We've got a customer who supplies handling units to builders of packing lines. They want a four-axis palletizing robot arm that those builders can drop into their own cells, about 300 a year. It has to lift 80 kg, gripper included, at 2.4 m from its turning axis, and whatever hangs from it must stay level all the time. They need at least 280° of swing, 130°/s on the three big axes and 260°/s when it spins the load, and it should come back to a spot within ±0.5 mm.

It bolts to the floor with M20 anchors. The base with its connectors has to fit inside 850 x 800 mm, and the arm should stay under 800 kg and be movable by a truck with 120 x 50 mm forks. Grippers use the ISO 9409-1 pattern: six M10 on a 125 mm circle and an 80 mm H7 recess. They also need 24 V signals and two 6 mm air lines at the wrist. The drives sit in the builder's cabinet, on three-phase 220 V, and the whole thing may draw 5.53 kVA over a working cycle. It's for dry halls, so IP40. Fitters must be able to find every axis's zero on site with hand tools.

Parts and labour should come in under 12,000 euros. We're a machining and assembly shop that buys its castings in. Our biggest machine is a long-bed mill, we have nothing that can line-bore a large casting, and there are only two welders, so don't give them much. At these numbers I can pay for patterns, not for dies.

The designer's answer:

**What 80 kg at 2.4 m asks for**

The payload weighs 785 N. At full reach it tilts the whole arm with 785 x 2.41 = 1,890 N m. Swinging is harder than holding: the payload alone has 80 x 2.41² = 465 kg m² about the upright axis. Bringing it to 130°/s (2.27 rad/s) in 0.35 s takes 3,000 N m before the arm's own mass is counted. So I want about 6 kN m of peak torque on J1, and little mass far out.

**Keeping the load level**

The load must never tip. One way is a servo at the wrist's pivot. The tool axis sits 235 mm ahead of that pivot, so the servo would hold 785 x 0.235 = 184 N m all day. It would also add a motor, a reducer and a drive, and hang its weight at the worst place. The other way is two parallelograms of plain rods, joined by a three-cornered link at the elbow and anchored on the turntable. They need no control and no power, and they serve the cost aim. I take the rods.

The upper rod works hardest with the forearm 20° up, where its lever about the wrist shrinks to 99 mm: 184 / 0.099 = 1.9 kN from the payload. That pulls its 26.9 x 5 tube with 5.5 MPa, and the steel yields at 235.

The rods also change the sums for the other axes. The wrist can't rotate, so the payload acts on the arms as if it hung at the wrist's pivot.

**Where the forearm's motor goes**

Motor and reducer for the forearm weigh 46 kg. At the elbow they would load J2 with 46 x 9.81 x 0.95 x sin 80° = 420 N m. I put them at the shoulder instead, on the same line as J2 and facing it. A crank and a drive rod, both working on 330 mm levers, carry the motion to the forearm's tail.

The lower arm is 950 mm and the forearm 1,040. The controller lets them open to 145°, which puts the wrist 1,898 mm from the shoulder. With 280 mm of shoulder offset and 235 at the wrist, that is 2,413 mm.

- **J2** holds 785 x 0.95 x sin 80° = 734 N m of payload at 80° forward, and I estimate 690 N m for arms and wrist. A 2,500 N gas strut pulls back on a lever of 228 mm and takes off 570. The motor then holds about 7 N m instead of 12, which matters for heat and supply. The size 320 reducer is rated at 3,136 N m, and the drive peaks at 7,800.
- **J3** holds 785 x 1.04 = 816 N m of payload with the forearm level, about 1,070 with its own weight. The size 160 reducer is rated at 1,600 and sets the limit; the motor could give 27 x 121 x 0.8 = 2,600.
- **J1** gets the same 35 N m motor as J2. Its reducer is hollow, because the arm's cables must rise through the middle, so the motor stands beside it and drives a centre gear of 123 teeth with a pinion of 36. The gears' play of 0.2 mm is divided by the reducer's 35.6:1, and at full reach it is 0.2 / 123 / 35.6 x 2,412 = 0.11 mm.
- **J4** is a 750 W motor on a 57:1 reducer with its own output bearing: 109 N m rated, 305 at peak.

**Iron below, aluminium above**

At 300 a year a pattern pays and a die doesn't. Welded frames would swamp two welders. So the large pieces are sand castings. Base, turntable and motor plates are cast iron, which is cheap and stiff where mass swings on a short radius. Both arms and the wrist frame are A356. The forearm comes to an estimated 22 kg; in iron the same shape would be about 58. Crank and elbow link are ductile iron, as they are slim and take knocks.

The turntable carries the seats of both shoulder reducers, and these must share one line. We can't line-bore it, so they are to be milled in one holding, from both sides. How true the line comes out isn't shown, and must be measured on the first casting against what the reducers allow. The hub that drives the crank runs in a ball bearing in the lower arm's left leg, and that bearing's outer ring may slide, so errors of length along the line don't load it.

The lower arm hangs on the J2 output by thirty M8 screws in three groups. At 25 kN each, friction of 0.15 and a mean radius of 90 mm they hold 10.1 kN m against the 7.8 peak. Steel plates under the heads spread the load on the aluminium.

The rods are the only welded pieces: three tubes, six eyes. The drive rod is loaded most when the arms fold and press into their buffer, to an estimated 64.5° past square, where its lever is 330 x cos 64.5° = 142 mm: 4,000 / 0.142 = 28 kN, or 72 MPa in a 35 x 4 tube. It would buckle at about 109 kN.

**Pivots that go together in a fork**

Elbow, wrist and both ends of the drive rod have paired tapered bearings. Their pins are plain ground bars held between turned caps or, at the elbow's left, a journal that also carries the link. The sleeves reach through the ears and press on the bearings, and a shim sets the preload. The lighter levelling rods have two 6005 ball bearings in each eye, on overhung 25 mm pins.

**When the controller fails**

J4 can spin past its limit without hitting anything. Unless the tool meets the floor first, every overrun of the other three axes meets polyurethane before metal. J1's peg stands 256 mm from the axis, so the drive's peak pushes it with 6,400 / 0.256 = 25 kN. That bends its 26 mm shank at about 355 MPa, too much for mild steel, so it is 42CrMo4. The fold is the tight one: a 36 mm high buffer on the lower arm stops the forearm, and the crank is bowed and the forearm's tail slot raked so that they stay clear.

**Cables and service**

The connectors sit on one plate at the back of the base. The harness makes a loop in the base, rises through a 70 mm sleeve and branches to the three large motors. The wrist's five lines go up inside the lower arm and through the forearm, gripped by a slit rubber liner at each opening. J1's 160° falls on 0.8 m of cable: 200° a metre, on cable made for 360.

Each axis has two 6 mm holes that take a gauge pin or a two-pin gauge at zero. When power goes, the brakes must hold 12 N m at J2's motor, should the strut fail, and 9 at J3's; their torque has yet to be specified. A battery in the connector box's wall keeps the encoders' counts.

**Order of assembly**

The J1 stop, reducer and sleeve go on the base, then the centre gear and the turntable. The J2 reducer goes into the right cheek, the lower arm hangs on it, and the crank is laid in its fork before the J3 reducer pushes its hub through from the left. Shoulder motors follow, then forearm, drive rod, J1 motor and link. The wrist is built on a bench and pinned on, and levelling rods and strut come last. The screws inside the lower arm's fork need an angled wrench.

**Check against the brief**

- Load of 80 kg: met on holding torque at J2 and J3; the full cycle, and the main bearings of J1's and J4's reducers under the tilting load, are to be tested. Strength and fatigue of the aluminium castings must be worked out before release.
- Reach of 2.4 m: 2,413 mm as drawn; to be checked again with the elbow's stronger stop.
- Level load: met by the linkage through the whole travel, as its rods stay at least 22° off the line of their short levers.
- Swing of 280°: met, 320°.
- Speeds: met, 148°/s on J1 to J3 and 299°/s on J4, with the motors at about 3,000 rpm at most.
- ±0.5 mm: to be tested.
- 850 x 800 mm: met, 752 x 700 over the main connector.
- M20 anchors: met, eight 22 mm holes.
- Under 800 kg: met, 686 kg specified; the first arm is to be weighed, as castings run heavy.
- Forks: met, 134 mm wide and over 90 high.
- Gripper pattern: met, six M10 on 125 mm and an 80 mm H7 recess. The cup round the reducer needs only 147 mm, but a gripper that locates on the standard's 160 mm rim wouldn't fit that, so the flange carries the rim at its face, 10 mm high.
- Signals and air at the wrist: met, a 12-pole 24 V socket and two 6 mm fittings.
- Drives in the cabinet: met, the arm holds only the four 220 V motors.
- 5.53 kVA: to be tested. The motors' ratings add up to 16 kW, so this rests on the cycle's average.
- IP40: missed as drawn. The cable sleeve is open at its top, with about 11 mm round the cables where 1 mm is allowed. It needs a cover that lets them twist, and then is to be tested.
- Zero on site: met at J2 and J3, with gauge pins. J1 and J4 need a two-pin gauge, which isn't drawn yet and must come with the arm.
- 12,000 euros: not costed; quotes and hours must be added up before release. The passive levelling, sand castings, bought reducers and few welds serve it.

Two weak spots remain at the stops. The J1 and fold stops are sized for a drive pushing at peak torque, the others for its rated torque, and none for a crash at full speed. And at J3's peak the fold's buffer leaves only about 1.5° before metal meets, by my estimate, so that needs a test on the first arm.

An arm that breaks through a stop can hit someone, and catching it at full speed is missed. At 148°/s and full reach the payload alone brings 465 x 2.58² / 2 = 1.55 kJ to J1's peg. At the 25 kN that the peg is sized for, that takes 62 mm to stop, and the buffer is only 21 mm thick there. So before any arm is released, travel, force and strength must be worked out for the stops and buffers of J1, J2, J3 and the elbow, until they catch the arm with 80 kg at full speed, and they must be tested that way. If the elbow's stop then takes more than the 13 mm of spare reach, the forearm must be lengthened to make up for it. None of this is in the model yet: it still has the weaker stops and buffers, and the forearm of 1,040 mm.

design.py (build123d, millimetres) builds the pieces and their assembly, and ends with product, the parts list, where each made piece names the folder of its shop programs. Its other words: bodies: what moves as one, the first standing still; joins: how the copies of a body hold; joints: a tree, each at 0 in the pose drawn; stops: copies that meet at the end of a range; loops: pins that close a linkage; couples: gears, screws, belts and cables; cables: drawn only; order: each copy with the way it comes from, and how far; show: about six seconds of the product at work; stands: false if it is held, hung or bolted down; mounted: what a wall, door or bench holds; carries: the load of its use; yearly: how many are made in a year; spec: the ratings, loads, sizes and flows of such a product; drives: what moves each axis; tools: tool points with their payload; unit: two parts of one bought reducer or screw. Part 1 of 4:

FILE: design.py
"""Four-axis palletizing robot, 80 kg, 2.4 m. Pieces are drawn with x forward, y to the robot's left and z up."""
import math
from collections import defaultdict
from contextlib import contextmanager
from functools import cache
from typing import NamedTuple

from build123d import *


# ---------------------------------------------------------------- axes and links
SHOULDER_X, SHOULDER_Z = 280, 600
LOWER_ARM, FOREARM, TAIL = 950, 1040, 330
WRIST_REACH, FLANGE_DROP = 235, 212
REAR_LEVER, FRONT_LEVER = (-290, 150), (185, 173)  # the short sides of the two levelling parallelograms
STRUT_LOW, STRUT_HIGH, STRUT_Y = 230, 752, -160
RANGES = {"J1": [-160, 160], "J2": [-40, 80], "J3": [-20, 82], "J4": [-360, 360]}
# The controller also keeps the angle between the arms, 90 + J2 - J3, within 70 to 145 degrees, and the tool off the floor; each range stands alone here
J2_STOPS, J3_STOP = (81, -40.5), -20.7  # where their buffers are met
ELBOW_STOPS = [-58, 61.3]  # J3 - J2 where the two buffers of the lower arm are met
HEADING = Rot(0, 0, -90)

UP, DOWN, LEFT, RIGHT, FORE, AFT = (0, 0, 1), (0, 0, -1), (0, 1, 0), (0, -1, 0), (1, 0, 0), (-1, 0, 0)
SHOULDER = Vector(SHOULDER_X, 0, SHOULDER_Z)
ELBOW = SHOULDER + (0, 0, LOWER_ARM)
WRIST = ELBOW + (FOREARM, 0, 0)
BACK = Vector(-TAIL, 0, 0)
REAR, FRONT = Vector(REAR_LEVER[0], 0, REAR_LEVER[1]), Vector(FRONT_LEVER[0], 0, FRONT_LEVER[1])

# ---------------------------------------------------------------- shop standards
DRAFT, LEAD, SLIP, PIN_PLAY = 1.2, 0.5, 0.04, 0.02  # degrees; lead-in chamfer; taken off a pilot; taken off a pin
PILOT_PLAY, TIGHT = 0.1, 0.04  # taken off a large pilot or a cap's spigot; off a bearing's seat (N7)
PITCH = {3: 0.5, 4: 0.7, 5: 0.8, 6: 1, 8: 1.25, 10: 1.5, 12: 1.75, 16: 2, 20: 1.5}  # M20 is the fine thread of panel fittings
CLEAR = {3: 3.4, 4: 4.5, 5: 5.5, 6: 6.6, 8: 9, 10: 11, 12: 13.5, 16: 17.5}
HEAD = {3: (5.5, 2.5), 4: (7, 3), 5: (8.5, 4), 6: (10, 5), 8: (13, 6), 10: (16, 8), 12: (18, 10), 16: (24, 14)}  # ISO 4762: head, key
BUTTON = {6: (10.5, 3.3, 4)}  # ISO 7380: head, its height, key
LOCK_WASHER = {5: (9, 0.6), 6: (10, 0.7), 8: (13, 0.8)}  # captive and serrated, where a screw's grip is short: across, thick
SINK = {4: 8, 5: 10, 6: 11, 8: 15, 10: 18, 12: 20}
CONE, REAMED, POINT = 2.24, 0.2, 0.3  # ISO 10642: head over thread; what a reamer takes; the point of a 118 degree drill
FLOAT = 0.02  # added to the seat of a bearing's ring that must slide (H7)
DOWEL, DOWEL_PROUD, ZERO_D = (8, 16), 6, 6  # a dowel clocks each link on its reducer; at zero, two holes of each axis take a gauge pin or a two-pin gauge
DOWEL_SLOT = (DOWEL[0] + PIN_PLAY, 10, DOWEL_PROUD + 2)  # wide, long, deep: the pilot centres a link, so its dowel has room along the radius
# The castings have their large blends, and their small inside corners are drawn sharp


class Holes(NamedTuple):
    """A pattern of holes, entering the xy plane of place from its +z side."""
    place: Location
    spots: list
    d: float
    deep: float
    kind: str = "drill"  # drill, ream, tap or countersink
    through: bool = True
    sink: tuple = (0, 0)  # counterbore: across, deep
    point: float = 0  # the cone that the drill leaves, over its diameter


class Seat(NamedTuple):
    """A machined face, and the bores under it."""
    place: Location
    face: float  # across; 0 if the face stays as it is
    steps: list  # (across, deep), each deeper than the one before
    cored: float = 0


def at(point, way=UP, turn=0):
    """A place whose z points along way, and whose x points forward where it can."""
    way = Vector(way).normalized()
    ahead = Vector(LEFT) if abs(way.Y) < 1e-9 and abs(way.X) > 1e-9 else Vector(FORE) - way * way.X
    return Location(Plane(point, x_dir=ahead, z_dir=way)) * Rot(0, 0, turn)


def beside(point, y, way=None, turn=0):
    """A place on the pivot through point, y to the left, looking outward."""
    return at(Vector(point) + (0, y, 0), way or (LEFT if y > 0 else RIGHT), turn)


def polar(r, angle, centre=(0, 0)):
    return (centre[0] + r * math.cos(math.radians(angle)), centre[1] + r * math.sin(math.radians(angle)))


def ring(r, count, start=0):
    return [polar(r, start + 360 * k / count) for k in range(count)]


def pair(apart):
    return [(-apart / 2, 0), (apart / 2, 0)]


def corners(x, y):
    return [(x, y), (-x, y), (-x, -y), (x, -y)]


def tapped(place, spots, size, deep, through=False):
    return Holes(place, spots, size, deep, "tap", through)


def clear(place, spots, size, deep, sunk=0):
    return Holes(place, spots, CLEAR[size], deep, sink=(SINK[size], sunk) if sunk else (0, 0))


def reamed(place, spots, d, deep, through=False, point=0):
    return Holes(place, spots, d, deep, "ream", through, point=point)


def drilling(place, spot, d, deep):
    """A blind way for grease."""
    return Holes(place, [spot], d, deep, through=False, point=POINT)


def on_radius(place, spot):
    """The place of a spot, with x pointing away from the centre."""
    return place * Location(spot, math.degrees(math.atan2(spot[1], spot[0])))


def zero_hole(place, deep=10, through=False):
    return reamed(place, [(0, 0)], ZERO_D, deep, through, 0 if through else POINT)


def level(z, way=UP):
    return at((0, 0, z), way)


def radial(r, angle, z, centre=(0, 0)):
    """A place on a round wall, looking outward."""
    return at((*polar(r, angle, centre), z), (*polar(1, angle), 0))


# ---------------------------------------------------------------- sketches and features
def outline(*points):
    """A face through corners (u, v), or (u, v, radius) where one is rounded."""
    stops = []
    for before, here, after in zip(points[-1:] + points[:-1], points, points[1:] + points[:1]):
        p = Vector(*here[:2])
        a, b = (Vector(*before[:2]) - p).normalized(), (Vector(*after[:2]) - p).normalized()
        r, half = sum(here[2:]), math.radians(a.get_angle(b)) / 2
        stops.append([p + a * (r / math.tan(half)), p + (a + b).normalized() * (r / math.sin(half) - r), p + b * (r / math.tan(half))] if r else [p])
    return joined(stops)


def belt(*wheels):
    """A face inside a belt that runs anticlockwise round wheels (u, v, radius); a negative radius is a hollow, 0 a corner."""
    normals = []
    for (x0, y0, r0), (x1, y1, r1) in zip(wheels, wheels[1:] + wheels[:1]):
        normals.append(math.degrees(math.atan2(y1 - y0, x1 - x0) - math.acos((r0 - r1) / math.hypot(x1 - x0, y1 - y0))))
    stops = []
    for (x, y, r), a, b in zip(wheels, normals[-1:] + normals[:-1], normals):
        sweep = (b - a) % 360 if r > 0 else -((a - b) % 360)
        stops.append([Vector(*polar(r, a + sweep * k / 2, (x, y))) for k in range(3 if r else 1)])
    return joined(stops)


def joined(stops):
    """A face through stops, each a point or the three points of an arc."""
    points, edges = [p for stop in stops for p in stop], []
    if sum(a.cross(b).Z for a, b in zip(points, points[1:] + points[:1])) < 0:
        stops = [stop[::-1] for stop in stops[::-1]]
    for here, after in zip(stops, stops[1:] + stops[:1]):
        edges += [Edge.make_three_point_arc(*here)] if len(here) == 3 else []
        edges += [Edge.make_line(here[-1], after[0])] if (here[-1] - after[0]).length > 1e-6 else []
    return Face(Wire(edges))


def disc(r, centre=(0, 0)):
    return Face(Wire.make_circle(r)).moved(Pos(*centre))


def panel(u0, u1, v0, v1, r=0):
    return outline((u0, v0, r), (u1, v0, r), (u1, v1, r), (u0, v1, r))


def square(side, r=0, centre=(0, 0)):
    return panel(-side / 2, side / 2, -side / 2, side / 2, r).moved(Pos(*centre))


def hexagon(flats):
    return outline(*ring(flats / math.sqrt(3), 6))


def prism(sketch, axis, start, end, draft=0, edge=(0, 0)):
    """The sketch drawn along an axis (x: it shows y, z; y: x, z; z: x, y), narrowing by draft, its two rims rounded by edge."""
    way = -1 if axis == "y" else 1
    high = abs(end - start)
    solid = Solid.extrude_taper(sketch, (0, 0, high), draft) if draft else Solid.extrude(sketch, (0, 0, high))
    for r, end_face in zip(edge, (0, -1)):
        solid = solid.fillet(r, solid.edges().group_by(Axis.Z)[end_face]) if r else solid
    solid = solid if way * (end - start) > 0 else solid.mirror(Plane.XY)
    return solid.moved(Location({"x": Plane.YZ, "y": Plane.XZ, "z": Plane.XY}[axis].offset(way * start)))


def parted(sketch, axis, low, parting, high, edge=0):
    """A prism with draft to both sides of its parting."""
    return prism(sketch, axis, parting, low, DRAFT, (0, edge)).fuse(prism(sketch, axis, parting, high, DRAFT, (0, edge)))


def pad(sketch, axis, start, end, draft=0, edge=(0, 0), place=Location()):
    add(prism(sketch, axis, start, end, draft, edge).moved(place))


def cut(sketch, axis, start, end, draft=0, place=Location()):
    add(prism(sketch, axis, start, end, draft).moved(place), mode=Mode.SUBTRACT)


def chamfered(profile):
    """The corners (r, z) of a turned profile whose points may carry a chamfer as a third number."""
    points = []
    for before, here, after in zip(profile[-1:] + profile[:-1], profile, profile[1:] + profile[:1]):
        for other in (before, after) if len(here) > 2 else ():
            share = here[2] / math.dist(here[:2], other[:2])
            points.append((here[0] + (other[0] - here[0]) * share, here[1] + (other[1] - here[1]) * share))
        points += [here] if len(here) == 2 else []
    return points


def spun(profile):
    return Solid.revolve(Face(Wire.make_polygon([(r, 0, z) for r, z in chamfered(profile)])), 360, Axis.Z)


def turn(profile, place=Location(), mode=Mode.ADD):
    add(spun(profile).moved(place), mode=mode)


def tube(inner, outer, z0, z1, edge=0):
    """The profile of a plain ring, by its diameters."""
    lead = (edge,) if edge else ()
    return [(inner / 2, z0), (outer / 2, z0, *lead), (outer / 2, z1, *lead), (inner / 2, z1)]


def stairs(steps, lead=0):
    """The profile of a stepped hole under z = 0."""
    profile, top = [(0, 0)], 0
    for across, deep in steps:
        profile += [(across / 2 + lead, 0), (across / 2, -lead)] if lead and not top else [(across / 2, -top)]
        profile.append((across / 2, -deep))
        top = deep
    return profile + [(0, -top)]


def drill(*patterns):
    for h in patterns:
        steps = [h.sink] * bool(h.sink[0]) + [(h.d, h.deep)]
        if h.kind == "tap" and not h.through:
            steps.append((h.d - PITCH[h.d], h.deep + 2 * PITCH[h.d]))
        if h.kind == "ream" and not h.through and not h.point:
            steps.append((h.d - REAMED, h.deep + 1))
        profile = stairs([(h.d, h.deep)], (h.sink[0] - h.d) / 2) if h.kind == "countersink" else stairs(steps)
        hole = spun([*profile[:-1], (0, profile[-1][1] - h.point * steps[-1][0])])
        add([hole.moved(h.place * Pos(*spot)) for spot in h.spots], mode=Mode.SUBTRACT)


def dowel_slot(place):
    wide, long, deep = DOWEL_SLOT
    cut(belt(*((x, y, wide / 2) for x, y in pair(long - wide))), "z", 0, -deep, place=place)


def bore(*seats):
    for seat in seats:
        if seat.steps:
            turn(stairs(seat.steps, LEAD), seat.place, Mode.SUBTRACT)


def creases(shape, where=lambda point: True, hollow=False):
    """The sharp outside edges of a shape, or its inside corners."""
    meet = defaultdict(list)
    for face in shape.faces():
        for edge in face.edges():
            meet[edge].append(face)
    found = []
    for edge, faces in meet.items():
        middle = edge @ 0.5
        if len(faces) == 2 and where(middle):
            a, b = (face.normal_at(middle) for face in faces)
            if a.get_angle(b) > 25 and shape.is_inside(middle + (a - b).normalized() * 0.2) == hollow:
                found.append(edge)
    return found


def plain(profile, *patterns):
    """A turned piece with its holes."""
    with BuildPart() as piece:
        turn(profile)
        drill(*patterns)
    return piece.part


# ---------------------------------------------------------------- servo motors and reducers (bought)
class Motor(NamedTuple):
    frame: float
    flange: float
    length: float  # to the encoder cap
    cap: tuple  # across, high
    pilot: tuple
    circle: float
    screw: int
    shaft: tuple
    key: tuple  # wide, high, long
    sockets: float  # how far they reach from the axis
    power_z: float  # where the power socket stands
    plugs: tuple  # across the power plug and the encoder's, which can't be swapped


BIG_MOTOR = Motor(180, 20, 302, (124, 45), (114.3, 3), 200, 12, (35, 79), (10, 8, 56), 122, 230, (28, 21))
J3_MOTOR = BIG_MOTOR._replace(length=245, power_z=160)
J4_MOTOR = Motor(86, 9, 142, (70, 28), (80, 3), 100, 6, (16, 35), (5, 5, 22), 52, 108, (12, 9))
RUN = 0.2  # between the fixed and the turning part of a bought unit
END_SCREW = {35: 8, 16: 5}


class Reducer(NamedTuple):
    """z = 0 where the flange bears on its casting; the output looks along +z."""
    body: tuple  # across, long
    flange: tuple  # across, from z, to z
    carrier: tuple  # across, to the output face
    circle: list
    screw: int
    cord: float  # of its two O-rings
    pinion: float
    output: list
    output_screw: int
    seals: tuple  # the bores of the O-rings in the case's back and in the output face; both lie inside their screws, which stay dry
    dowel: tuple  # in the output face
    collar: tuple = (0, 0)  # across, high: carries the rear O-ring past the heads of the case's screws


# the usual frame sizes 320, 160 and 20 of cycloidal reducers; their screw patterns vary by maker
J2_GROUPS = (90, 210, 330)
J2_GROUP = [polar(97, 9 * (k - 2.5)) for k in range(6)] + [polar(80, 11 * (k - 1.5)) for k in range(4)]
J2_REDUCER = Reducer((284, 67), (325, -31, 0), (245, 79), ring(152, 16), 12, 3, 32, [polar(math.hypot(u, v), math.degrees(math.atan2(v, u)) - g) for g in J2_GROUPS for u, v in J2_GROUP], 8, (267, 120), (0, 88))
J3_REDUCER = Reducer((220, 68), (254, -17, 0), (190, 80), ring(118, 16, 11.25), 8, 3, 32, ring(75, 12), 10, (202, 110), polar(75, 15), (216, 11.9))
J4_REDUCER = Reducer((124, 56), (146, 0, 20), (105, 65), ring(67.5, 12, 15), 5, 2, 20, [polar(30, a + b) for a in (90, 270) for b in (-40, 0, 40)], 10, (115, 36), (30, 0))
GROOVE, GROOVE_WIDE = 0.83, 1.4  # an O-ring groove's depth and width, in cords
FACE_GROOVE, MOTOR_SEAL = {2: (2.8, 1.6), 3: (4, 2.4)}, 121  # wide and deep, by cord; the bore of the O-ring under the J1 motor
PLUG, GREASE_WAY = 12, 10  # each reducer has a grease inlet on its motor's side, a way through its carrier, and an outlet beyond it

# J1: a hollow reducer. Its carrier stands on the base and its case turns with the turntable
J1_CARRIER_D, J1_CARRIER_Z, J1_BODY_D, J1_BODY_Z, J1_TOP_Z = 310, 184, 360, 192, 284
J1_FLANGE_D, J1_FLANGE_Z = 424, (253, 272)
J1_FIXED_RING = ring(125, 12, 15)
J1_CASE_R = 197
J1_CASE_RING = ring(J1_CASE_R, 24)
J1_CASE_SCREWS = J1_CASE_RING[8:15] + J1_CASE_RING[22:] + J1_CASE_RING[:3]  # cheeks and motor cover the rest; these twelve lie fore and aft, where the arm's moment bears
J1_DOWELS = (125, 0), polar(J1_CASE_R, 7.5)  # in the carrier, in the case
DRAIN_R, DRAIN_ANGLE, DRAIN_Z, DRAIN_SEAL = 102, -30, 170, 16
J1_INPUT_D, J1_INPUT_Z, J1_CORD, J1_CORD_Z = 120, 236, 3, 279
MODULE, WHEEL_TEETH, PINION_TEETH, BACKLASH = 2, 123, 36, 0.1
WHEEL_Z, WHEEL_WIDE, WHEEL_BORE, WHEEL_RING = 295, 25, 90, ring(72, 6)
PINION_BEARING = 255  # degrees round the J1 axis; a tooth of the wheel and a gap of the pinion stand on this line
PINION_AT = polar(MODULE * (WHEEL_TEETH + PINION_TEETH) / 2, PINION_BEARING)
RATIOS = {"J1": 35.6, "J2": 118.5, "J3": 121, "J4": 57}

# bearings and seals: bore, outside, width
B32006, B32008, B32010, B6005, B6011, B6016, B61820 = (30, 55, 17), (40, 68, 19), (50, 80, 20), (25, 47, 12), (55, 90, 18), (80, 125, 22), (100, 125, 13)
SLEEVE_SEAL, INPUT_SEAL, J4_SEAL = (80, 100, 10), (50, 72, 8), (25, 40, 7)

# ---------------------------------------------------------------- base
PLATE_X, PLATE_Y, PLATE_R, PLATE_Z = 360, 350, 75, (18, 45)
FOOT_STEPS = [(172, 178, 70, 10), (194, 200, 50, 0)]  # inner corner x, y, its radius, underside
DRUM_R, DRUM_Z, SEAT_R, SEAT_Z = 197, 180, 184, 188
POCKET_X, POCKET_Z, POCKET_WALL = 107, 168, 14
BOX_X, BOX_Y, BOX_Z, DUCT_Y, DUCT_Z = -358, 95, 176, 78, (62, 156)
ROOM_R, CEILING_Z = 160, 157
RIB = [(190, 40), (292, 40), (292, 48), (226, 74, 110), (202, 148), (190, 148)]
RIB_WIDE = 20
COVER_D, COVER_THICK, COVER_RING = 408, 3, ring(176, 6, 30)
SLEEVE_D, SLEEVE_BORE, SLEEVE_COLLAR, SLEEVE_TOP, SLEEVE_RING = 80, 70, (103, 6), 361, ring(46, 4, 45)  # its collar under the base's ceiling
STOP_X, STOP_Z, STOP_SIZE, STOP_SCREWS = -246, 196, (80, 54, 40), pair(52)  # the J1 stop's block
STOP_PAD, STOP_PAD_Z, STOP_PLAY = (-288, -192, 60, 8), 203, 0.6  # from x, to x, half width, corner; the block stands in a channel, whose sides take the blow
PANEL_THICK, PANEL_Z, PANEL_SCREWS = 6, 112, corners(87, 55)
BOARD_AT, BOARD_SIZE, BOARD_SCREWS, SPACER = (65, -3), (76, 20), pair(68), 6  # on the back of the connector plate
BOARD_THICK, BOARD_HOLE, BOARD_PLUGS = 1.6, 3.2, (-24, 24)  # x of the encoders' plug and of the battery's
BATTERY_AT, EARTH_AT = (-235, -95.3, 141), (0, -86)  # the battery's holder in the right wall of the connector box, the earth screw in the base
LABEL_AT, LABEL_SIZE = (5, -262), (100, 66, 1)

BASE_SEAT = Seat(level(SEAT_Z), 2 * SEAT_R, [(J1_CARRIER_D, SEAT_Z - J1_CARRIER_Z)], 70)
BASE_COVER_SEAT = Seat(level(PLATE_Z[0], DOWN), 0, [(COVER_D + 2, COVER_THICK)], 2 * ROOM_R)
BASE_CEILING = Seat(level(CEILING_Z, DOWN), 276, [(SLEEVE_D, J1_CARRIER_Z - CEILING_Z)], 70)
ANCHORS = Holes(level(PLATE_Z[1]), corners(305, 300) + corners(255, 250), 22, PLATE_Z[1], sink=(40, 2))  # M20 floor anchors, on washers ISO 7089
FLOOR_DOWELS = Holes(level(PLATE_Z[1]), corners(305, 250), 12, PLATE_Z[1], "ream")
BASE_REDUCER_HOLES = clear(level(CEILING_Z, DOWN), J1_FIXED_RING, 16, J1_CARRIER_Z - CEILING_Z)
BASE_COVER_TAPS = tapped(level(PLATE_Z[0] + COVER_THICK, DOWN), COVER_RING, 6, 15)
BASE_SLEEVE_TAPS, BASE_EARTH_TAP = tapped(BASE_CEILING.place, SLEEVE_RING, 5, 12), tapped(at((*EARTH_AT, CEILING_Z), DOWN), [(0, 0)], 6, 12)
BASE_BATTERY_TAP = tapped(at(BATTERY_AT, RIGHT), [(0, 0)], 20, 20, True)
BASE_STOP_TAPS = tapped(at((STOP_X, 0, STOP_Z)), STOP_SCREWS, 12, 22)
PANEL_PLACE = at((BOX_X, 0, PANEL_Z), AFT, 180)
BASE_PANEL_TAPS = tapped(PANEL_PLACE, PANEL_SCREWS, 5, 12)
BASE_CLAMP_X, CLAMP_SCREWS = -74, [(0, -12), (0, 12)]  # the harness is tied here, and twists in its loop and in the sleeve
BASE_CLAMP_TAPS = tapped(at((BASE_CLAMP_X, 0, CEILING_Z), DOWN, 180), CLAMP_SCREWS, 6, 15)
DRAIN_MOUTH = DRUM_R - (DRAIN_Z - PLUG - PLATE_Z[1]) * math.tan(math.radians(DRAFT))  # clear of the drum's draft
BASE_DRAIN = tapped(radial(DRAIN_MOUTH, DRAIN_ANGLE, DRAIN_Z), [(0, 0)], PLUG, 14)  # under the J1 reducer
BASE_DRAIN_WAYS = [drilling(BASE_DRAIN.place, (0, 0), PLUG - PITCH[PLUG], DRUM_R - DRAIN_R + 4), drilling(level(J1_CARRIER_Z), polar(DRAIN_R, DRAIN_ANGLE), GREASE_WAY - 2, J1_CARRIER_Z - DRAIN_Z)]
BASE_SLOT = on_radius(level(J1_CARRIER_Z), J1_DOWELS[0])


def cove(inside, wall):
    """The section of the fillet between the base plate and a wall."""
    out, z = math.copysign(1, wall), PLATE_Z[1]
    return outline((inside, z - 1), (wall + out * 10, z - 1), (wall - out * 0.2, z + 0.3, 8), (wall - out * 1.4, z + 12), (inside, z + 12))


@cache
def base_casting():
    with BuildPart() as base:
        pad(panel(-PLATE_X, PLATE_X, -PLATE_Y, PLATE_Y, PLATE_R), "z", *PLATE_Z, DRAFT, (0, 3))
        for (i, j), (k, (x, y, r, z)) in ((c, s) for c in corners(1, 1) for s in enumerate(FOOT_STEPS)):
            out_x, out_y = i * (PLATE_X - k * 0.4), j * (PLATE_Y - k * 0.4)
            pad(outline((i * x, j * y, r), (out_x, j * y), (out_x, out_y, PLATE_R), (i * x, out_y)), "z", PLATE_Z[0], z, DRAFT)
        # fork pockets
        arch = prism(panel(-POCKET_X, POCKET_X, 4 - PLATE_Y, PLATE_Y - 4), "z", PLATE_Z[1], POCKET_Z, DRAFT)
        arch = arch.fillet(POCKET_WALL, arch.edges().group_by(Axis.Z)[-1].filter_by(Axis.X))
        inner = PLATE_Y - 5 - POCKET_WALL
        arch = arch.cut(prism(panel(-inner, inner, PLATE_Z[1] - 1, POCKET_Z - POCKET_WALL, 8), "x", -2 * POCKET_X, 2 * POCKET_X))
        add(arch)
        pad(disc(DRUM_R), "z", PLATE_Z[1], DRUM_Z, DRAFT, (0, 4))
        add(Solid.revolve(Plane.XZ * cove(ROOM_R, DRUM_R), 360, Axis.Z))
        for side in (1, -1):
            pad(cove(0, side * (BOX_Y + 2)), "x", BOX_X + 2, 0)
        pad(disc(SEAT_R), "z", DRUM_Z, SEAT_Z, DRAFT)
        # connector box, with the pad for the J1 stop
        pad(panel(BOX_X - 6, 0, -BOX_Y - 2, BOX_Y + 2), "z", PLATE_Z[1], BOX_Z, DRAFT, (0, 4))
        cut(panel(-2 * BOX_Y, 2 * BOX_Y, PLATE_Z[1], DRUM_Z), "x", BOX_X, BOX_X - 20)
        pad(panel(*STOP_PAD[:2], -STOP_PAD[2], *STOP_PAD[2:]), "z", BOX_Z, STOP_PAD_Z, DRAFT, (0, 3))
        for angle in range(45, 360, 90):
            add((prism(outline(*RIB), "y", -RIB_WIDE, RIB_WIDE) & prism(panel(0, PLATE_X, -RIB_WIDE / 2, RIB_WIDE / 2), "z", PLATE_Z[0], DRUM_Z, DRAFT)).moved(Rot(0, 0, angle)))
        # the room for the cables
        add(prism(disc(ROOM_R), "z", PLATE_Z[0], CEILING_Z + 3, DRAFT, (0, 6)), mode=Mode.SUBTRACT)
        pad(disc(BASE_CEILING.face / 2), "z", CEILING_Z, CEILING_Z + 4)
        cut(panel(-DUCT_Y, DUCT_Y, *DUCT_Z, 10), "x", BOX_X, -ROOM_R / 2)
    return base.part


def make_base():
    with BuildPart() as base:
        add(base_casting())
        bore(BASE_SEAT, BASE_COVER_SEAT, BASE_CEILING)
        cut(panel(*STOP_PAD[:2], -(STOP_SIZE[1] + STOP_PLAY) / 2, (STOP_SIZE[1] + STOP_PLAY) / 2), "z", STOP_Z, STOP_PAD_Z)
        dowel_slot(BASE_SLOT)
        drill(ANCHORS, FLOOR_DOWELS, BASE_REDUCER_HOLES, BASE_COVER_TAPS, BASE_SLEEVE_TAPS, BASE_EARTH_TAP, BASE_BATTERY_TAP, BASE_STOP_TAPS, BASE_PANEL_TAPS)
        drill(BASE_CLAMP_TAPS, *BASE_DRAIN_WAYS, BASE_DRAIN)
    return base.part


COVER_HOLES = clear(level(COVER_THICK), COVER_RING, 6, COVER_THICK)
SLEEVE_HOLES = clear(level(-SLEEVE_COLLAR[1], DOWN), SLEEVE_RING, 5, SLEEVE_COLLAR[1])
SLEEVE = [(SLEEVE_BORE / 2, -SLEEVE_COLLAR[1], 2), (SLEEVE_COLLAR[0] / 2, -SLEEVE_COLLAR[1], LEAD), (SLEEVE_COLLAR[0] / 2, 0, LEAD), ((SLEEVE_D - PILOT_PLAY) / 2, 0),
          ((SLEEVE_D - PILOT_PLAY) / 2, SLEEVE_TOP - CEILING_Z, 1), (SLEEVE_BORE / 2, SLEEVE_TOP - CEILING_Z, 2)]
PANEL_SIZE = (2 * BOX_Y, 126)
SOCKET_D, FITTING_D = 22, 14
MAIN_AT, MAIN_SIZE, MAIN_WINDOW, MAIN_SCREWS = (12, 0), (112, 120, 28), (84, 76), corners(49, 44)
PANEL_SOCKET, PANEL_FITTINGS = (-62, -26), [(-62, 6), (-62, 32)]
PANEL_HOLES = [clear(level(PANEL_THICK), PANEL_SCREWS, 5, PANEL_THICK), Holes(level(PANEL_THICK), [PANEL_SOCKET], SOCKET_D, PANEL_THICK), Holes(level(PANEL_THICK), PANEL_FITTINGS, FITTING_D, PANEL_THICK)]
PANEL_TAPS = [tapped(at((*MAIN_AT, PANEL_THICK)), MAIN_SCREWS, 5, PANEL_THICK, True), tapped(at((*BOARD_AT, 0), DOWN, 270), BOARD_SCREWS, 3, PANEL_THICK, True)]


def make_bottom_cover():
    return plain(tube(0, COVER_D, 0, COVER_THICK), COVER_HOLES)


def make_cable_sleeve():
    return plain(SLEEVE, SLEEVE_HOLES)


def make_connector_plate():
    with BuildPart() as plate:
        with BuildSketch():
            RectangleRounded(*PANEL_SIZE, 4)
            with Locations(MAIN_AT):
                RectangleRounded(*MAIN_WINDOW, 4, mode=Mode.SUBTRACT)
        extrude(amount=PANEL_THICK)
        drill(*PANEL_HOLES, *PANEL_TAPS)
    return plate.part


def make_rating_plate():
    with BuildPart() as plate:
        with BuildSketch():
            RectangleRounded(*LABEL_SIZE[:2], 3)
        extrude(amount=LABEL_SIZE[2])
    return plate.part


def make_battery_board():
    with BuildPart() as board:
        with BuildSketch():
            Rectangle(*BOARD_SIZE)
            with Locations(*BOARD_SCREWS):
                Circle(BOARD_HOLE / 2, mode=Mode.SUBTRACT)
        extrude(amount=BOARD_THICK)
    return board.part


# ---------------------------------------------------------------- buffers and stops
# long, wide, high, between the screws, and the floor under their button heads, which lie deep enough for a drive's rated torque
BUFFER, SMALL_BUFFER, ELBOW_BUFFER, STOP_BUFFER = (64, 34, 18, 44, 4), (44, 30, 14, 22, 4), (68, 40, 20, 30, 6), (STOP_SIZE[0], 32, 30, 58, 8)
SCOOP_BUFFER = (*ELBOW_BUFFER[:2], 36, *ELBOW_BUFFER[3:])
BUFFERS = {"Buffer": BUFFER, "Small buffer": SMALL_BUFFER, "Elbow buffer": ELBOW_BUFFER, "Scoop buffer": SCOOP_BUFFER, "Stop buffer": STOP_BUFFER}
BUFFER_R, SADDLE_R, SADDLE_DEEP = 4, 28, 9  # the J1 peg lands in a saddle
STOP_HOLES = clear(level(STOP_SIZE[2]), STOP_SCREWS, 12, STOP_SIZE[2], 13)
STOP_TAPS = [tapped(beside((0, 0, STOP_SIZE[2] - STOP_BUFFER[1] / 2), side * STOP_SIZE[1] / 2), pair(STOP_BUFFER[3]), 6, 10) for side in (1, -1)]
# On the stop block stands the fixed half of J1's zero mark; its origin lies between its screws
ZERO_BLOCK, ZERO_FOOT, ZERO_NOSE, ZERO_SCREWS = (-12, 38, 28), 5, (8, 11), [(0, -7), (0, 7)]  # from x, to x, wide; the nose: from x, high
ZERO_BLOCK_TAPS, ZERO_BLOCK_HOLES = tapped(level(STOP_SIZE[2]), ZERO_SCREWS, 5, 10), clear(level(ZERO_FOOT), ZERO_SCREWS, 5, ZERO_FOOT)
ZERO_BLOCK_GAUGE = zero_hole(at((ZERO_NOSE[0] + 9, 0, ZERO_NOSE[1])), ZERO_NOSE[1], True)
PEG_X, PEG_D, PEG_LONG, PEG_FLANGE, PEG_PILOT, PEG_RING = 256, 26, 42, (58, 6), (30, 30), ring(21.5, 4, 45)  # the pilot takes the bending
PEG = [(0, -PEG_PILOT[1]), ((PEG_PILOT[0] - SLIP) / 2, -PEG_PILOT[1], 1), ((PEG_PILOT[0] - SLIP) / 2, 0), (PEG_FLANGE[0] / 2, 0, LEAD), (PEG_FLANGE[0] / 2, PEG_FLANGE[1], LEAD),
       (PEG_D / 2, PEG_FLANGE[1], 2), (PEG_D / 2, PEG_LONG, 1.5), (0, PEG_LONG)]
PEG_HOLES = Holes(level(PEG_FLANGE[1]), PEG_RING, CLEAR[5], PEG_FLANGE[1], "countersink", sink=(5 * CONE, 0))
GUARD = (66, 58, 5)


def buffer_holes(size):
    return clear(level(size[2]), pair(size[3]), 6, size[2], size[2] - size[4])


def make_buffer(size=BUFFER):
    with BuildPart() as buffer:
        with BuildSketch():
            RectangleRounded(*size[:2], BUFFER_R)
        extrude(amount=size[2])
        drill(buffer_holes(size))
    return buffer.part


def make_small_buffer():
    return make_buffer(SMALL_BUFFER)


def make_elbow_buffer():
    return make_buffer(ELBOW_BUFFER)


def make_scoop_buffer():
    return make_buffer(SCOOP_BUFFER)


def stop_buffer_outline():
    """Seen from above, with its back on v = 0."""
    half, high = STOP_BUFFER[0] / 2, STOP_BUFFER[2]
    return outline((-half, 0), (half, 0), (half, high, BUFFER_R), (-half, high, BUFFER_R)).cut(disc(SADDLE_R, (0, high + SADDLE_R - SADDLE_DEEP))).face()


def make_stop_buffer():
    with BuildPart() as buffer:
        pad(stop_buffer_outline(), "y", -STOP_BUFFER[1] / 2, STOP_BUFFER[1] / 2)
        drill(buffer_holes(STOP_BUFFER))
    return buffer.part


def make_stop_block():
    with BuildPart() as block:
        Box(*STOP_SIZE, align=(Align.CENTER, Align.CENTER, Align.MIN))
        drill(STOP_HOLES, *STOP_TAPS, ZERO_BLOCK_TAPS)
    return block.part


def make_zero_block():
    rear, front, wide = ZERO_BLOCK
    with BuildPart() as block:
        pad(panel(rear, front, -wide / 2, wide / 2, 2), "z", 0, ZERO_NOSE[1])
        cut(panel(rear, ZERO_NOSE[0], -wide, wide), "z", ZERO_FOOT, ZERO_NOSE[1])
        drill(ZERO_BLOCK_HOLES, ZERO_BLOCK_GAUGE)
    return block.part


def make_stop_peg():
    return plain(PEG, PEG_HOLES)


def make_guard_pad():
    with BuildPart() as guard:
        with BuildSketch():
            RectangleRounded(*GUARD[:2], 2)
        extrude(amount=GUARD[2])
    return guard.part


# ---------------------------------------------------------------- turntable
SKIRT_R, SKIRT_Z, DECK_Z, FLOOR_Z = 220, 255, 318, 300
DOME = [(168, 338), (142, 355)]  # radius, top
DOME_BOSS_R, DOME_Z, GEAR_ROOM = 62, 358, (129, 325)
PEDESTAL_R, PEDESTAL_Z = 62, (428, 445)
RIGHT_CHEEK, LEFT_CHEEK, RIGHT_FACE, LEFT_FACE = (-215, -168), (166, 212), -246, 214
RIGHT_SEAT, LEFT_WEB_Y = -225, (180, 212)  # the floor that the J2 reducer bears on; the left cheek away from its ring
RIGHT_RING_R, LEFT_RING_R, CAST_R = 175, 160, 5
NOSE = [(285, FLOOR_Z, 35), (335, 366, 160)]  # the front edge that the cheeks and the apron share
RIGHT_WEB = [(-30, FLOOR_Z), *NOSE, (402, 425, 120), (462, 515), (400, 600), (118, 600), (52, 365, 90), (-30, 314)]
LEFT_WEB = [(-70, FLOOR_Z), *NOSE, (402, 425, 120), (455, 462, 6), (425, 505, 45), (425, 600), (200, 715), (5, 768), (-28, 735), (12, 620, 300), (8, 335, 45), (-70, 314)]
APRON = [(100, FLOOR_Z + 1), (284, FLOOR_Z + 1, 35), (334, 367, 160), (398, 422, 5), (387, 435, 5), (322, 378, 160), (276, DECK_Z - 1, 22), (100, DECK_Z - 1)]
LEFT_WINDOWS = [[(60, 340, 10), (142, 340, 10), (196, 440, 10), (140, 462, 60), (72, 476, 10)], [(182, 340, 10), (246, 340, 10), (292, 424, 10), (228, 428, 10)], [(48, 620, 8), (84, 620, 8), (112, 712, 8), (26, 728, 8)]]
BLEND = [(SKIRT_R - 4, SKIRT_Z + 5), (SKIRT_R + 1, SKIRT_Z + 5), (SKIRT_R + 9, FLOOR_Z - 7, 34), (SKIRT_R + 52, FLOOR_Z + 2), (SKIRT_R - 4, FLOOR_Z + 2)]
RIGHT_RECESS, RECESS_DEEP = [(98, 330, 10), (245, 330, 10), (292, 396, 8), (200, 408, 170), (128, 456, 10)], 6
EAR_Y, EAR_R, EAR_FACE = (-219, -189), 33, -226
BUFFER_ARM, J2_BUFFER_Y, LUG_ANGLE = (194, 201), -176, 7.5  # the lower arm's lug spans twice this angle
J2_BUFFERS = (90 - J2_STOPS[0] - LUG_ANGLE, 90 - J2_STOPS[1] + LUG_ANGLE)  # their faces, in degrees round J2
ROOT_R = 12  # blends the cheeks into the deck
WELL_D, WELL_NECK, WELL_FLOOR, PINION_BEARING_Z = 94, 86, J1_TOP_Z + 6, 329  # the J1 pinion's well in the pedestal, and the bearing beside its teeth
WELL_SEAT = (PINION_BEARING_Z - 5, PINION_BEARING_Z + B6011[2] + 8)
WELL = [(0, WELL_FLOOR), (WELL_NECK / 2, WELL_FLOOR), (WELL_NECK / 2, WELL_SEAT[1] - 8), (WELL_D / 2, WELL_SEAT[1]), (WELL_D / 2, PEDESTAL_Z[1]), (0, PEDESTAL_Z[1])]
ANCHOR_BOSS_R, PIN_D, PIN_BOSS = 30, 25, 47
J1_ZERO_Z = 285
ZERO_TAB, J2_ZERO, J3_ZERO = [(245, 750), (315, 750), (280, 802, 14)], Vector(0, 0, 179), Vector(-190, 0, -20)  # the zero holes, from the shoulder
LEFT_PLATE_RING = ring(138, 12)
STRUT_RING, CLAMP_X = ring(19, 6, 30), 92


def motor_ring(motor):
    return ring(motor.circle / 2, 4, 45)


def face_groove(seal, cord):
    """Under z = 0, for an O-ring of that bore."""
    wide, deep = FACE_GROOVE[cord]
    return tube(seal + cord - wide, seal + cord + wide, -deep, 0)


def j2_buffer_place(angle):
    """Under a J2 buffer, looking toward the lower arm's lug."""
    way = Vector(*polar(1, angle + (90 if angle < 90 else -90)))
    x, z = polar(BUFFER_ARM[angle > 90], angle)
    return at(SHOULDER + (x, J2_BUFFER_Y, z), (way.X, 0, way.Y)) * Pos(0, 0, -BUFFER[2])


TABLE_UNDERSIDE = Seat(level(SKIRT_Z, DOWN), 0, [(J1_FLANGE_D + 4, J1_FLANGE_Z[1] - SKIRT_Z)], J1_BODY_D - 8)
TABLE_PILOT = Seat(level(J1_FLANGE_Z[1], DOWN), 0, [(J1_BODY_D, J1_TOP_Z + 2 - J1_FLANGE_Z[1])], J1_BODY_D - 8)
# the centre gear's bearing floats in its seat, which it enters after the pilot has taken hold
TABLE_BEARING = Seat(level(GEAR_ROOM[1], DOWN), 0, [(B61820[1] + 3, 4), (B61820[1] + FLOAT, B61820[2] + 3)], 80)
TABLE_SEAL = Seat(level(DOME_Z), 2 * DOME_BOSS_R, [(SLEEVE_SEAL[1], SLEEVE_SEAL[2]), (SLEEVE_D + 10, DOME_Z - GEAR_ROOM[1])], 80)
TABLE_MOTOR = Seat(at((*PINION_AT, PEDESTAL_Z[1])), 0, [(BIG_MOTOR.pilot[0], 4)], WELL_D)
TABLE_RIGHT = Seat(beside(SHOULDER, RIGHT_FACE), 2 * RIGHT_RING_R - 8, [(J2_REDUCER.flange[0], RIGHT_SEAT - RIGHT_FACE), (J2_REDUCER.body[0], RIGHT_CHEEK[1] - RIGHT_FACE)], J2_REDUCER.body[0] - 8)
TABLE_LEFT = Seat(beside(SHOULDER, LEFT_FACE), 2 * LEFT_RING_R - 12, [(J3_REDUCER.body[0], LEFT_FACE - LEFT_CHEEK[0])], J3_REDUCER.body[0] - 8)
TABLE_EAR = Seat(beside(SHOULDER + (0, 0, STRUT_LOW), EAR_FACE), 54, [(PIN_D, EAR_Y[1] - EAR_FACE)])
TABLE_ANCHOR = Seat(beside(SHOULDER + REAR, LEFT_FACE), 48, [(PIN_D, PIN_BOSS)])
TABLE_PEG = Seat(at((PEG_X, 0, SKIRT_Z), DOWN), 60, [(PEG_PILOT[0], PEG_PILOT[1] + 2)])
TABLE_CASE_HOLES = clear(level(DECK_Z), J1_CASE_SCREWS, 12, DECK_Z - J1_FLANGE_Z[1], 13)
TABLE_TOP_TAPS = [tapped(TABLE_MOTOR.place, motor_ring(BIG_MOTOR), 12, PEDESTAL_Z[1] - PEDESTAL_Z[0], True), tapped(at((CLAMP_X, 0, DOME[1][1])), CLAMP_SCREWS, 6, 15)]
TABLE_PEG_TAPS = tapped(TABLE_PEG.place, PEG_RING, 5, 13)
TABLE_RIGHT_TAPS = [tapped(beside(SHOULDER, RIGHT_SEAT), J2_REDUCER.circle, 12, 23), tapped(TABLE_EAR.place, STRUT_RING, 4, 11)]
TABLE_LEFT_TAPS = [tapped(TABLE_LEFT.place, J3_REDUCER.circle, 8, 21), tapped(TABLE_LEFT.place, LEFT_PLATE_RING, 8, 21)]
TABLE_BUFFER_TAPS = [tapped(j2_buffer_place(a), pair(BUFFER[3]), 6, 16) for a in J2_BUFFERS]
GREASE_AT = [(radial(SKIRT_R, 142.5, 297), 100), (radial(PEDESTAL_R, 265, 364, PINION_AT), 20)]  # place, way in
TABLE_GREASE = [tapped(place, [(0, 0)], PLUG, 14) for place, _ in GREASE_AT]
TABLE_GREASE_WAYS = [Holes(place, [(0, 0)], PLUG - PITCH[PLUG], deep) for place, deep in GREASE_AT]
TAB_Y = (LEFT_CHEEK[0] + 4, LEFT_WEB_Y[0] + 8)
TABLE_SLOT = on_radius(level(J1_FLANGE_Z[1]), J1_DOWELS[1]) * level(0, DOWN)
TABLE_PIN_HOLES = [zero_hole(radial(SKIRT_R, 180, J1_ZERO_Z)), zero_hole(beside(SHOULDER + J2_ZERO, TAB_Y[1]), TAB_Y[1] - TAB_Y[0], True),
                   zero_hole(beside(SHOULDER + J3_ZERO, LEFT_WEB_Y[1]), LEFT_WEB_Y[1] - LEFT_WEB_Y[0], True)]

@cache
def turntable_casting():
    shoulder, rim = (SHOULDER_X, SHOULDER_Z), (CAST_R, CAST_R)
    with BuildPart() as table:
        pad(disc(SKIRT_R), "z", SKIRT_Z, DECK_Z, edge=(0, 6))
        for r, top in DOME:
            pad(disc(r), "z", DECK_Z - 10, top, edge=(0, 9))
        pad(disc(DOME_BOSS_R), "z", DECK_Z, DOME_Z)
        pad(disc(PEDESTAL_R, PINION_AT), "z", DECK_Z - 10, PEDESTAL_Z[0])
        pad(square(BIG_MOTOR.frame, 10, PINION_AT), "z", *PEDESTAL_Z)
        fillet(creases(table.part, lambda p: DECK_Z - 1 < p.Z < DOME[0][1] + 1 and math.dist((p.X, p.Y), PINION_AT) > 2 * PEDESTAL_R, True), 5)
        pad(belt((PEG_X, 0, 31), (SKIRT_R - 30, 0, 42)), "z", SKIRT_Z, FLOOR_Z + 10)
        pad(outline(*APRON), "y", RIGHT_CHEEK[1] - 10, LEFT_WEB_Y[0] + 10)
        add(Solid.revolve(Plane.XZ * outline(*BLEND), 360, Axis.Z) & prism(panel(0, 2 * SKIRT_R, RIGHT_CHEEK[0] + CAST_R + 1, LEFT_CHEEK[1] - CAST_R - 1), "z", SKIRT_Z, DECK_Z))
        for face, way, rear in ((RIGHT_CHEEK[1], 1, 55), (LEFT_WEB_Y[0], -1, 12)):
            pad(outline((face - way, DECK_Z - 2), (face + way * (ROOT_R + 1), DECK_Z - 2), (face + way * (ROOT_R + 1), DECK_Z - 1), (face, DECK_Z, ROOT_R), (face, DECK_Z + ROOT_R + 1), (face - way, DECK_Z + ROOT_R + 1)), "x", rear, APRON[-2][0] + 12)
        # right cheek, with the strut's ear and the lugs for the J2 buffers
        pad(outline(*RIGHT_WEB), "y", *RIGHT_CHEEK, edge=rim)
        pad(disc(RIGHT_RING_R, shoulder), "y", RIGHT_FACE + 2, RIGHT_CHEEK[1], edge=(3, 3))
        pad(disc(TABLE_RIGHT.face / 2, shoulder), "y", RIGHT_FACE, RIGHT_CHEEK[0] - 10)
        pad(belt((SHOULDER_X, SHOULDER_Z + STRUT_LOW, EAR_R), (SHOULDER_X - 110, SHOULDER_Z + 115, 6), (SHOULDER_X + 110, SHOULDER_Z + 115, 6)), "y", *EAR_Y, edge=rim)
        pad(disc(TABLE_EAR.face / 2), "z", 0, -10, place=TABLE_EAR.place)
        cut(outline(*RIGHT_RECESS), "y", RIGHT_CHEEK[0], RIGHT_CHEEK[0] + RECESS_DEEP)
        for angle, deep in zip(J2_BUFFERS, (GUARD[1] + 16, 34)):
            out = 1 if angle > 90 else -1
            pad(panel(-BUFFER[0] / 2 - 2, BUFFER[0] / 2 + 2, out * 13, out * -34, 3), "z", 0, -deep, place=j2_buffer_place(angle))
        # left cheek, with its windows and the anchor of the rear levelling rod
        add(prism(outline(*LEFT_WEB), "y", *LEFT_WEB_Y, edge=rim).cut(*(prism(outline(*w), "y", *LEFT_CHEEK) for w in LEFT_WINDOWS)))
        pad(disc(LEFT_RING_R, shoulder), "y", LEFT_CHEEK[0], LEFT_CHEEK[1], edge=(3, 3))
        pad(disc(TABLE_LEFT.face / 2, shoulder), "y", LEFT_FACE, LEFT_CHEEK[1] - 10)
        pad(disc(ANCHOR_BOSS_R), "z", -1.5, 1 - PIN_BOSS, edge=(2, 2), place=TABLE_ANCHOR.place)
        pad(disc(TABLE_ANCHOR.face / 2), "z", 0, -PIN_BOSS, place=TABLE_ANCHOR.place)
        pad(outline(*ZERO_TAB), "y", *TAB_Y, edge=(2, 2))
        # the gear room
        cut(disc(GEAR_ROOM[0]), "z", SKIRT_Z, GEAR_ROOM[1])
        turn(WELL, Pos(*PINION_AT), Mode.SUBTRACT)
    return table.part


def make_turntable():
    with BuildPart() as table:
        add(turntable_casting())
        bore(TABLE_UNDERSIDE, TABLE_PILOT, TABLE_BEARING, TABLE_SEAL, TABLE_MOTOR, TABLE_RIGHT, TABLE_LEFT, TABLE_EAR, TABLE_ANCHOR, TABLE_PEG)
        turn(face_groove(MOTOR_SEAL, J1_CORD), TABLE_MOTOR.place, Mode.SUBTRACT)
        turn(tube(0, B6011[1] + FLOAT, *WELL_SEAT), Pos(*PINION_AT), Mode.SUBTRACT)
        dowel_slot(TABLE_SLOT)
        drill(TABLE_CASE_HOLES, *TABLE_TOP_TAPS, TABLE_PEG_TAPS, *TABLE_RIGHT_TAPS, *TABLE_LEFT_TAPS, *TABLE_BUFFER_TAPS, *TABLE_GREASE, *TABLE_GREASE_WAYS, *TABLE_PIN_HOLES)
    return table.part


# ---------------------------------------------------------------- J1 gears
def tooth_gaps(teeth, backlash=BACKLASH, tip=1):
    """The outline of an involute gear, 20 degrees, with a tooth on +x; tip: its addendum, in modules."""
    pitch, angle = MODULE * teeth / 2, math.radians(20)
    base, root, tip = pitch * math.cos(angle), pitch - 1.25 * MODULE, pitch + tip * MODULE
    involute = lambda a: math.tan(a) - a
    half = lambda r: math.degrees((math.pi * MODULE / 2 - backlash) / (2 * pitch) + involute(angle) - involute(math.acos(min(base / r, 1))))
    low = root + 0.3 * MODULE
    flank = [(r, half(r)) for r in (low, (low + tip) / 2, tip)]
    foot = min(half(low) + math.degrees(0.25 * MODULE / root), 180 / teeth - 0.1)
    stops = []
    for k in range(teeth):
        middle = 360 * k / teeth
        stops += [[Vector(*polar(root, middle - foot))], [Vector(*polar(r, middle - a)) for r, a in flank], [Vector(*polar(r, middle + a)) for r, a in flank[::-1]], [Vector(*polar(root, middle + foot))]]
    return joined(stops)


WHEEL_R, PINION_R = MODULE * (WHEEL_TEETH / 2 + 1), MODULE * (PINION_TEETH / 2 + 1)
WHEEL_SHOULDER, WHEEL_SEAT = GEAR_ROOM[1] + 1 - WHEEL_Z, B61820[0] + TIGHT / 2
WHEEL = [(WHEEL_BORE / 2, 0, LEAD), (WHEEL_R, 0), (WHEEL_R, WHEEL_WIDE), (B61820[0] / 2 + 4, WHEEL_WIDE, 1), (B61820[0] / 2 + 4, WHEEL_SHOULDER), (WHEEL_SEAT / 2, WHEEL_SHOULDER),
         (WHEEL_SEAT / 2, WHEEL_SHOULDER + B61820[2], LEAD), (WHEEL_BORE / 2, WHEEL_SHOULDER + B61820[2], LEAD)]
WHEEL_HOLES = clear(level(WHEEL_WIDE), WHEEL_RING, 8, WHEEL_WIDE, 9)
PINION_Z, PINION_WIDE, PINION_HUB = WHEEL_Z - 2, WHEEL_WIDE + 4, B6011[0] - 0.5
HUB_GAP = 8  # from a motor's face to the hub on its shaft
PINION_LONG = PEDESTAL_Z[1] - HUB_GAP - PINION_Z
PINION_FLOOR = PEDESTAL_Z[1] - BIG_MOTOR.shaft[1] - PINION_Z  # a screw draws this against the shaft's end
PINION_SEAT, PINION_SHOULDER = B6011[0] + TIGHT / 2, PINION_BEARING_Z - PINION_Z
PINION = [(0, 0), (PINION_R, 0), (PINION_R, PINION_WIDE), (B6011[0] / 2 + 4, PINION_WIDE, 1), (B6011[0] / 2 + 4, PINION_SHOULDER), (PINION_SEAT / 2, PINION_SHOULDER), (PINION_SEAT / 2, PINION_SHOULDER + B6011[2]),
          (PINION_HUB / 2, PINION_SHOULDER + B6011[2] + 1), (PINION_HUB / 2, PINION_LONG, 1), (BIG_MOTOR.shaft[0] / 2, PINION_LONG, LEAD), (BIG_MOTOR.shaft[0] / 2, PINION_FLOOR), (0, PINION_FLOOR)]
KEYWAY_OVER, KEYWAY_END = 3.3, PINION_FLOOR + 6  # DIN 6885, above the shaft; it runs out in a cross hole
PINION_HOLE, KEYWAY_RELIEF = clear(level(0, DOWN), [(0, 0)], 8, PINION_FLOOR, 10), Holes(at((PINION_HUB / 2, 0, KEYWAY_END), FORE), [(0, 0)], BIG_MOTOR.key[0] + 1, 13)


def gear(profile, teeth, wide, start=0):
    turn(profile)
    add(prism(disc(MODULE * teeth), "z", start, start + wide).cut(prism(tooth_gaps(teeth), "z", start, start + wide)), mode=Mode.SUBTRACT)


def make_centre_gear():
    with BuildPart() as wheel:
        gear(WHEEL, WHEEL_TEETH, WHEEL_WIDE)
        drill(WHEEL_HOLES)
    return wheel.part


def make_j1_pinion():
    with BuildPart() as pinion:
        gear(PINION, PINION_TEETH, PINION_WIDE)
        cut(panel(0, BIG_MOTOR.shaft[0] / 2 + KEYWAY_OVER, -BIG_MOTOR.key[0] / 2, BIG_MOTOR.key[0] / 2), "z", KEYWAY_END, PINION_LONG)
        drill(PINION_HOLE, KEYWAY_RELIEF)
    return pinion.part


# ---------------------------------------------------------------- shoulder motor plates
class Plate(NamedTuple):
    """z = 0 on its rim, toward the cheek."""
    r: float
    thick: float
    recess: list  # across, deep
    motor_z: float
    reducer: Reducer
    ring: list
    screw: int
    inlet: Holes  # for grease


PLATE_GAP = 1  # the right plate bears on the reducer's flange, and its screws hold both
NECK_R, MOUNT_THICK, NECK_RIB = 48, 16, (12, 84, 60)  # rib: thick, reach at the plate, reach at the mount
NECK_BORE = 62
RIGHT_PLATE = Plate(169, 37, [(J2_REDUCER.flange[0], RIGHT_FACE - PLATE_GAP - RIGHT_SEAT - J2_REDUCER.flange[1]), (256, 24)], 148, J2_REDUCER, J2_REDUCER.circle, 12, tapped(level(37), [(0, -118)], PLUG, 13, True))
LEFT_PLATE = Plate(152, 39, [(J3_REDUCER.flange[0], 29)], 104, J3_REDUCER, LEFT_PLATE_RING, 8, tapped(radial(NECK_R, 225, 64), [(0, 0)], PLUG, NECK_R - NECK_BORE / 2 + 1, True))
LEFT_PLATE_TURN = 60  # the J3 motor's sockets look up and back


def plate_work(p):
    """A motor plate's two seats, its screw holes, the motor's threads and the grease inlet."""
    return (Seat(level(0, DOWN), 2 * p.r, p.recess, p.recess[-1][0] - 8),
            Seat(level(p.motor_z), 0, [(BIG_MOTOR.pilot[0], 4), (INPUT_SEAL[1], 10 + INPUT_SEAL[2])], NECK_BORE),
            clear(level(p.thick), p.ring, p.screw, p.thick, p.screw + 1), tapped(level(p.motor_z), motor_ring(BIG_MOTOR), 12, MOUNT_THICK, True), p.inlet)


def plate_casting(p):
    under, (thick, foot, head) = p.motor_z - MOUNT_THICK, NECK_RIB
    with BuildPart() as plate:
        pad(disc(p.r), "z", 0, p.thick, DRAFT, (0, 3))
        pad(disc(NECK_R), "z", p.thick, under)
        fillet(creases(plate.part, hollow=True), 5)
        pad(square(BIG_MOTOR.frame, 12), "z", under, p.motor_z)
        for angle in (0, 90):
            pad(outline((-foot, p.thick), (foot, p.thick), (head, p.thick + 22, 30), (head, under), (-head, under), (-head, p.thick + 22, 30)), "y", -thick / 2, thick / 2, place=Rot(0, 0, angle))
        cut(disc(NECK_BORE / 2), "z", 0, p.motor_z)
    return plate.part


def make_motor_plate(p):
    with BuildPart() as plate:
        add(plate_casting(p))
        bore(*plate_work(p)[:2])
        drill(*plate_work(p)[2:])
    return plate.part


def make_j2_motor_plate():
    return make_motor_plate(RIGHT_PLATE)


def make_j3_motor_plate():
    return make_motor_plate(LEFT_PLATE)


# ---------------------------------------------------------------- lower arm (origin on J2)
FOOT_R, HEAD_R, ARM_EDGE, SHAFT_Y, HEAD_Y = 100, 60, 10, 73, 98
ARM_FRONT = [(-136, -150), (99, -150), (99, 165, 120), (SHAFT_Y, 250, 160), (SHAFT_Y, 690, 170), (HEAD_Y, 800, 170), (HEAD_Y, 1030), (-HEAD_Y, 1030), (-HEAD_Y, 800, 170), (-SHAFT_Y, 690, 170), (-SHAFT_Y, 250, 80), (-136, 185, 45)]
LEG_Y, CROTCH_Z, EAR_GAP, THROAT_Z = (-107, 70), 157, 73, 795
DISC_R, DISC_FACE, LEG_FACE, ELBOW_FACE = 135, -150, 101, (-121, 100)
ARM_WALL = 11
ARM_ROOM = [(-52, 140), (52, 140), (52, 178), (79, 200, 12), (60, 600, 60), (40, 675, 60), (13, 820), (-46, 820), (-46, 700, 60), (-60, 620, 60), (-79, 200, 12), (-52, 178)]
ARM_TAPER = math.degrees(math.asin((FOOT_R - HEAD_R) / LOWER_ARM))  # of its front and its back
SCOOP_Z, SCOOP_SLOPE, SCOOP_Y, SCOOP_FLARE_Z, SCOOP_BROW = 615, 11, 59, 715, (14, 30)  # where it starts, degrees, half width, where it widens; the edge at its head: deep, high
THROAT_BEVEL = (13, 19)  # the throat's rear edge, which the tail passes: deep, high
DIAMOND, DIAMOND_Z, DIAMOND_PITCH, DIAMONDS = [(0, 34, 2), (-26, 2, 2), (0, -42, 2), (26, 2, 2)], 287, 100, 4
LENS, LENS_FLOOR, LENS_THICK = [(55, -19, 10), (55, 19, 10), (90, 57, 8), (113, 26, 50), (113, -26, 50), (90, -57, 8)], -119, 4
LENS_PLATE = [(58, -17, 8), (58, 17, 8), (90, 52, 6), (110, 24, 46), (110, -24, 46), (90, -52, 6)]
LUG = [(-110, CROTCH_Z + 8), (RIGHT_CHEEK[1] + 4, CROTCH_Z + 8, 4), (RIGHT_CHEEK[1] + 4, RIGHT_RING_R + 3, 2), (EAR_Y[1] + 3, RIGHT_RING_R + 3, 3), (EAR_Y[1] + 3, 201, 3), (-110, 201)]  # it reaches over the cheek's rim, inside the ear
CRANK_Y = (17, 45)
CROTCH_RELIEF = [(-102, CROTCH_Z - 5), (-74, CROTCH_Z - 5), (-102, CROTCH_Z + 44)]  # for the crank
STRUT_BOSS_R, STRUT_FACE = 28, -118
ZERO_PAD = (11, J2_ZERO.Z - 11, J2_ZERO.Z + 11, 104)  # half its width, from z, to z, its face
ELBOW_SLEEVE, ELBOW_RING = 66, ring(49, 6, 30)

ARM_OUTPUT = Seat(beside((0, 0, 0), DISC_FACE), 2 * DISC_R, [(J2_REDUCER.carrier[0], RIGHT_SEAT + J2_REDUCER.carrier[1] - DISC_FACE)])
ARM_BEARING = Seat(beside((0, 0, 0), LEG_FACE), 150, [(B6016[1] + FLOAT, LEG_FACE - LEG_Y[1])])  # it floats: the two reducers fix arm and hub
ARM_EARS = [Seat(beside((0, 0, LOWER_ARM), y), 2 * HEAD_R + 4, [(ELBOW_SLEEVE, abs(y) - EAR_GAP)]) for y in ELBOW_FACE]
ARM_STRUT = Seat(beside((0, 0, STRUT_HIGH), STRUT_FACE), 2 * STRUT_BOSS_R, [(PIN_D, 12)])
ARM_FLOOR = ARM_OUTPUT.place * Pos(0, 0, -ARM_OUTPUT.steps[0][1])
ARM_OUTPUT_HOLES = clear(ARM_FLOOR, [(u, -v) for u, v in J2_REDUCER.output], 8, LENS_FLOOR - DISC_FACE - ARM_OUTPUT.steps[0][1])
ARM_EAR_TAPS = [tapped(seat.place, ELBOW_RING, 8, 18) for seat in ARM_EARS]
ARM_STRUT_TAP = tapped(ARM_STRUT.place * Pos(0, 0, -12), [(0, 0)], 12, 26)
ARM_BUFFER_Z = (716, 752)
ARM_OUTLET = tapped(beside((0, 0, 0), LEG_Y[0], LEFT), [(0, 0)], PLUG, 14)  # for J2's grease
ARM_OUTLET_WAY = Holes(ARM_OUTLET.place, [(0, 0)], PLUG - PITCH[PLUG], LEG_Y[0] - DISC_FACE)
ARM_SLOT, ARM_ZERO = on_radius(ARM_FLOOR, (J2_REDUCER.dowel[0], -J2_REDUCER.dowel[1])), zero_hole(beside(J2_ZERO, ZERO_PAD[3]))
ARM_CLAMP_TAPS = tapped(at((-72, -26, CROTCH_Z), DOWN), CLAMP_SCREWS, 6, 15)  # the harness is tied where it enters


def arm_face(z):
    """How far the lower arm's front, or its back, lies from its axis."""
    return (FOOT_R - z * math.sin(math.radians(ARM_TAPER))) / math.cos(math.radians(ARM_TAPER))


def scoop_floor(z):
    return arm_face(SCOOP_Z) - (z - SCOOP_Z) * math.tan(math.radians(SCOOP_SLOPE))
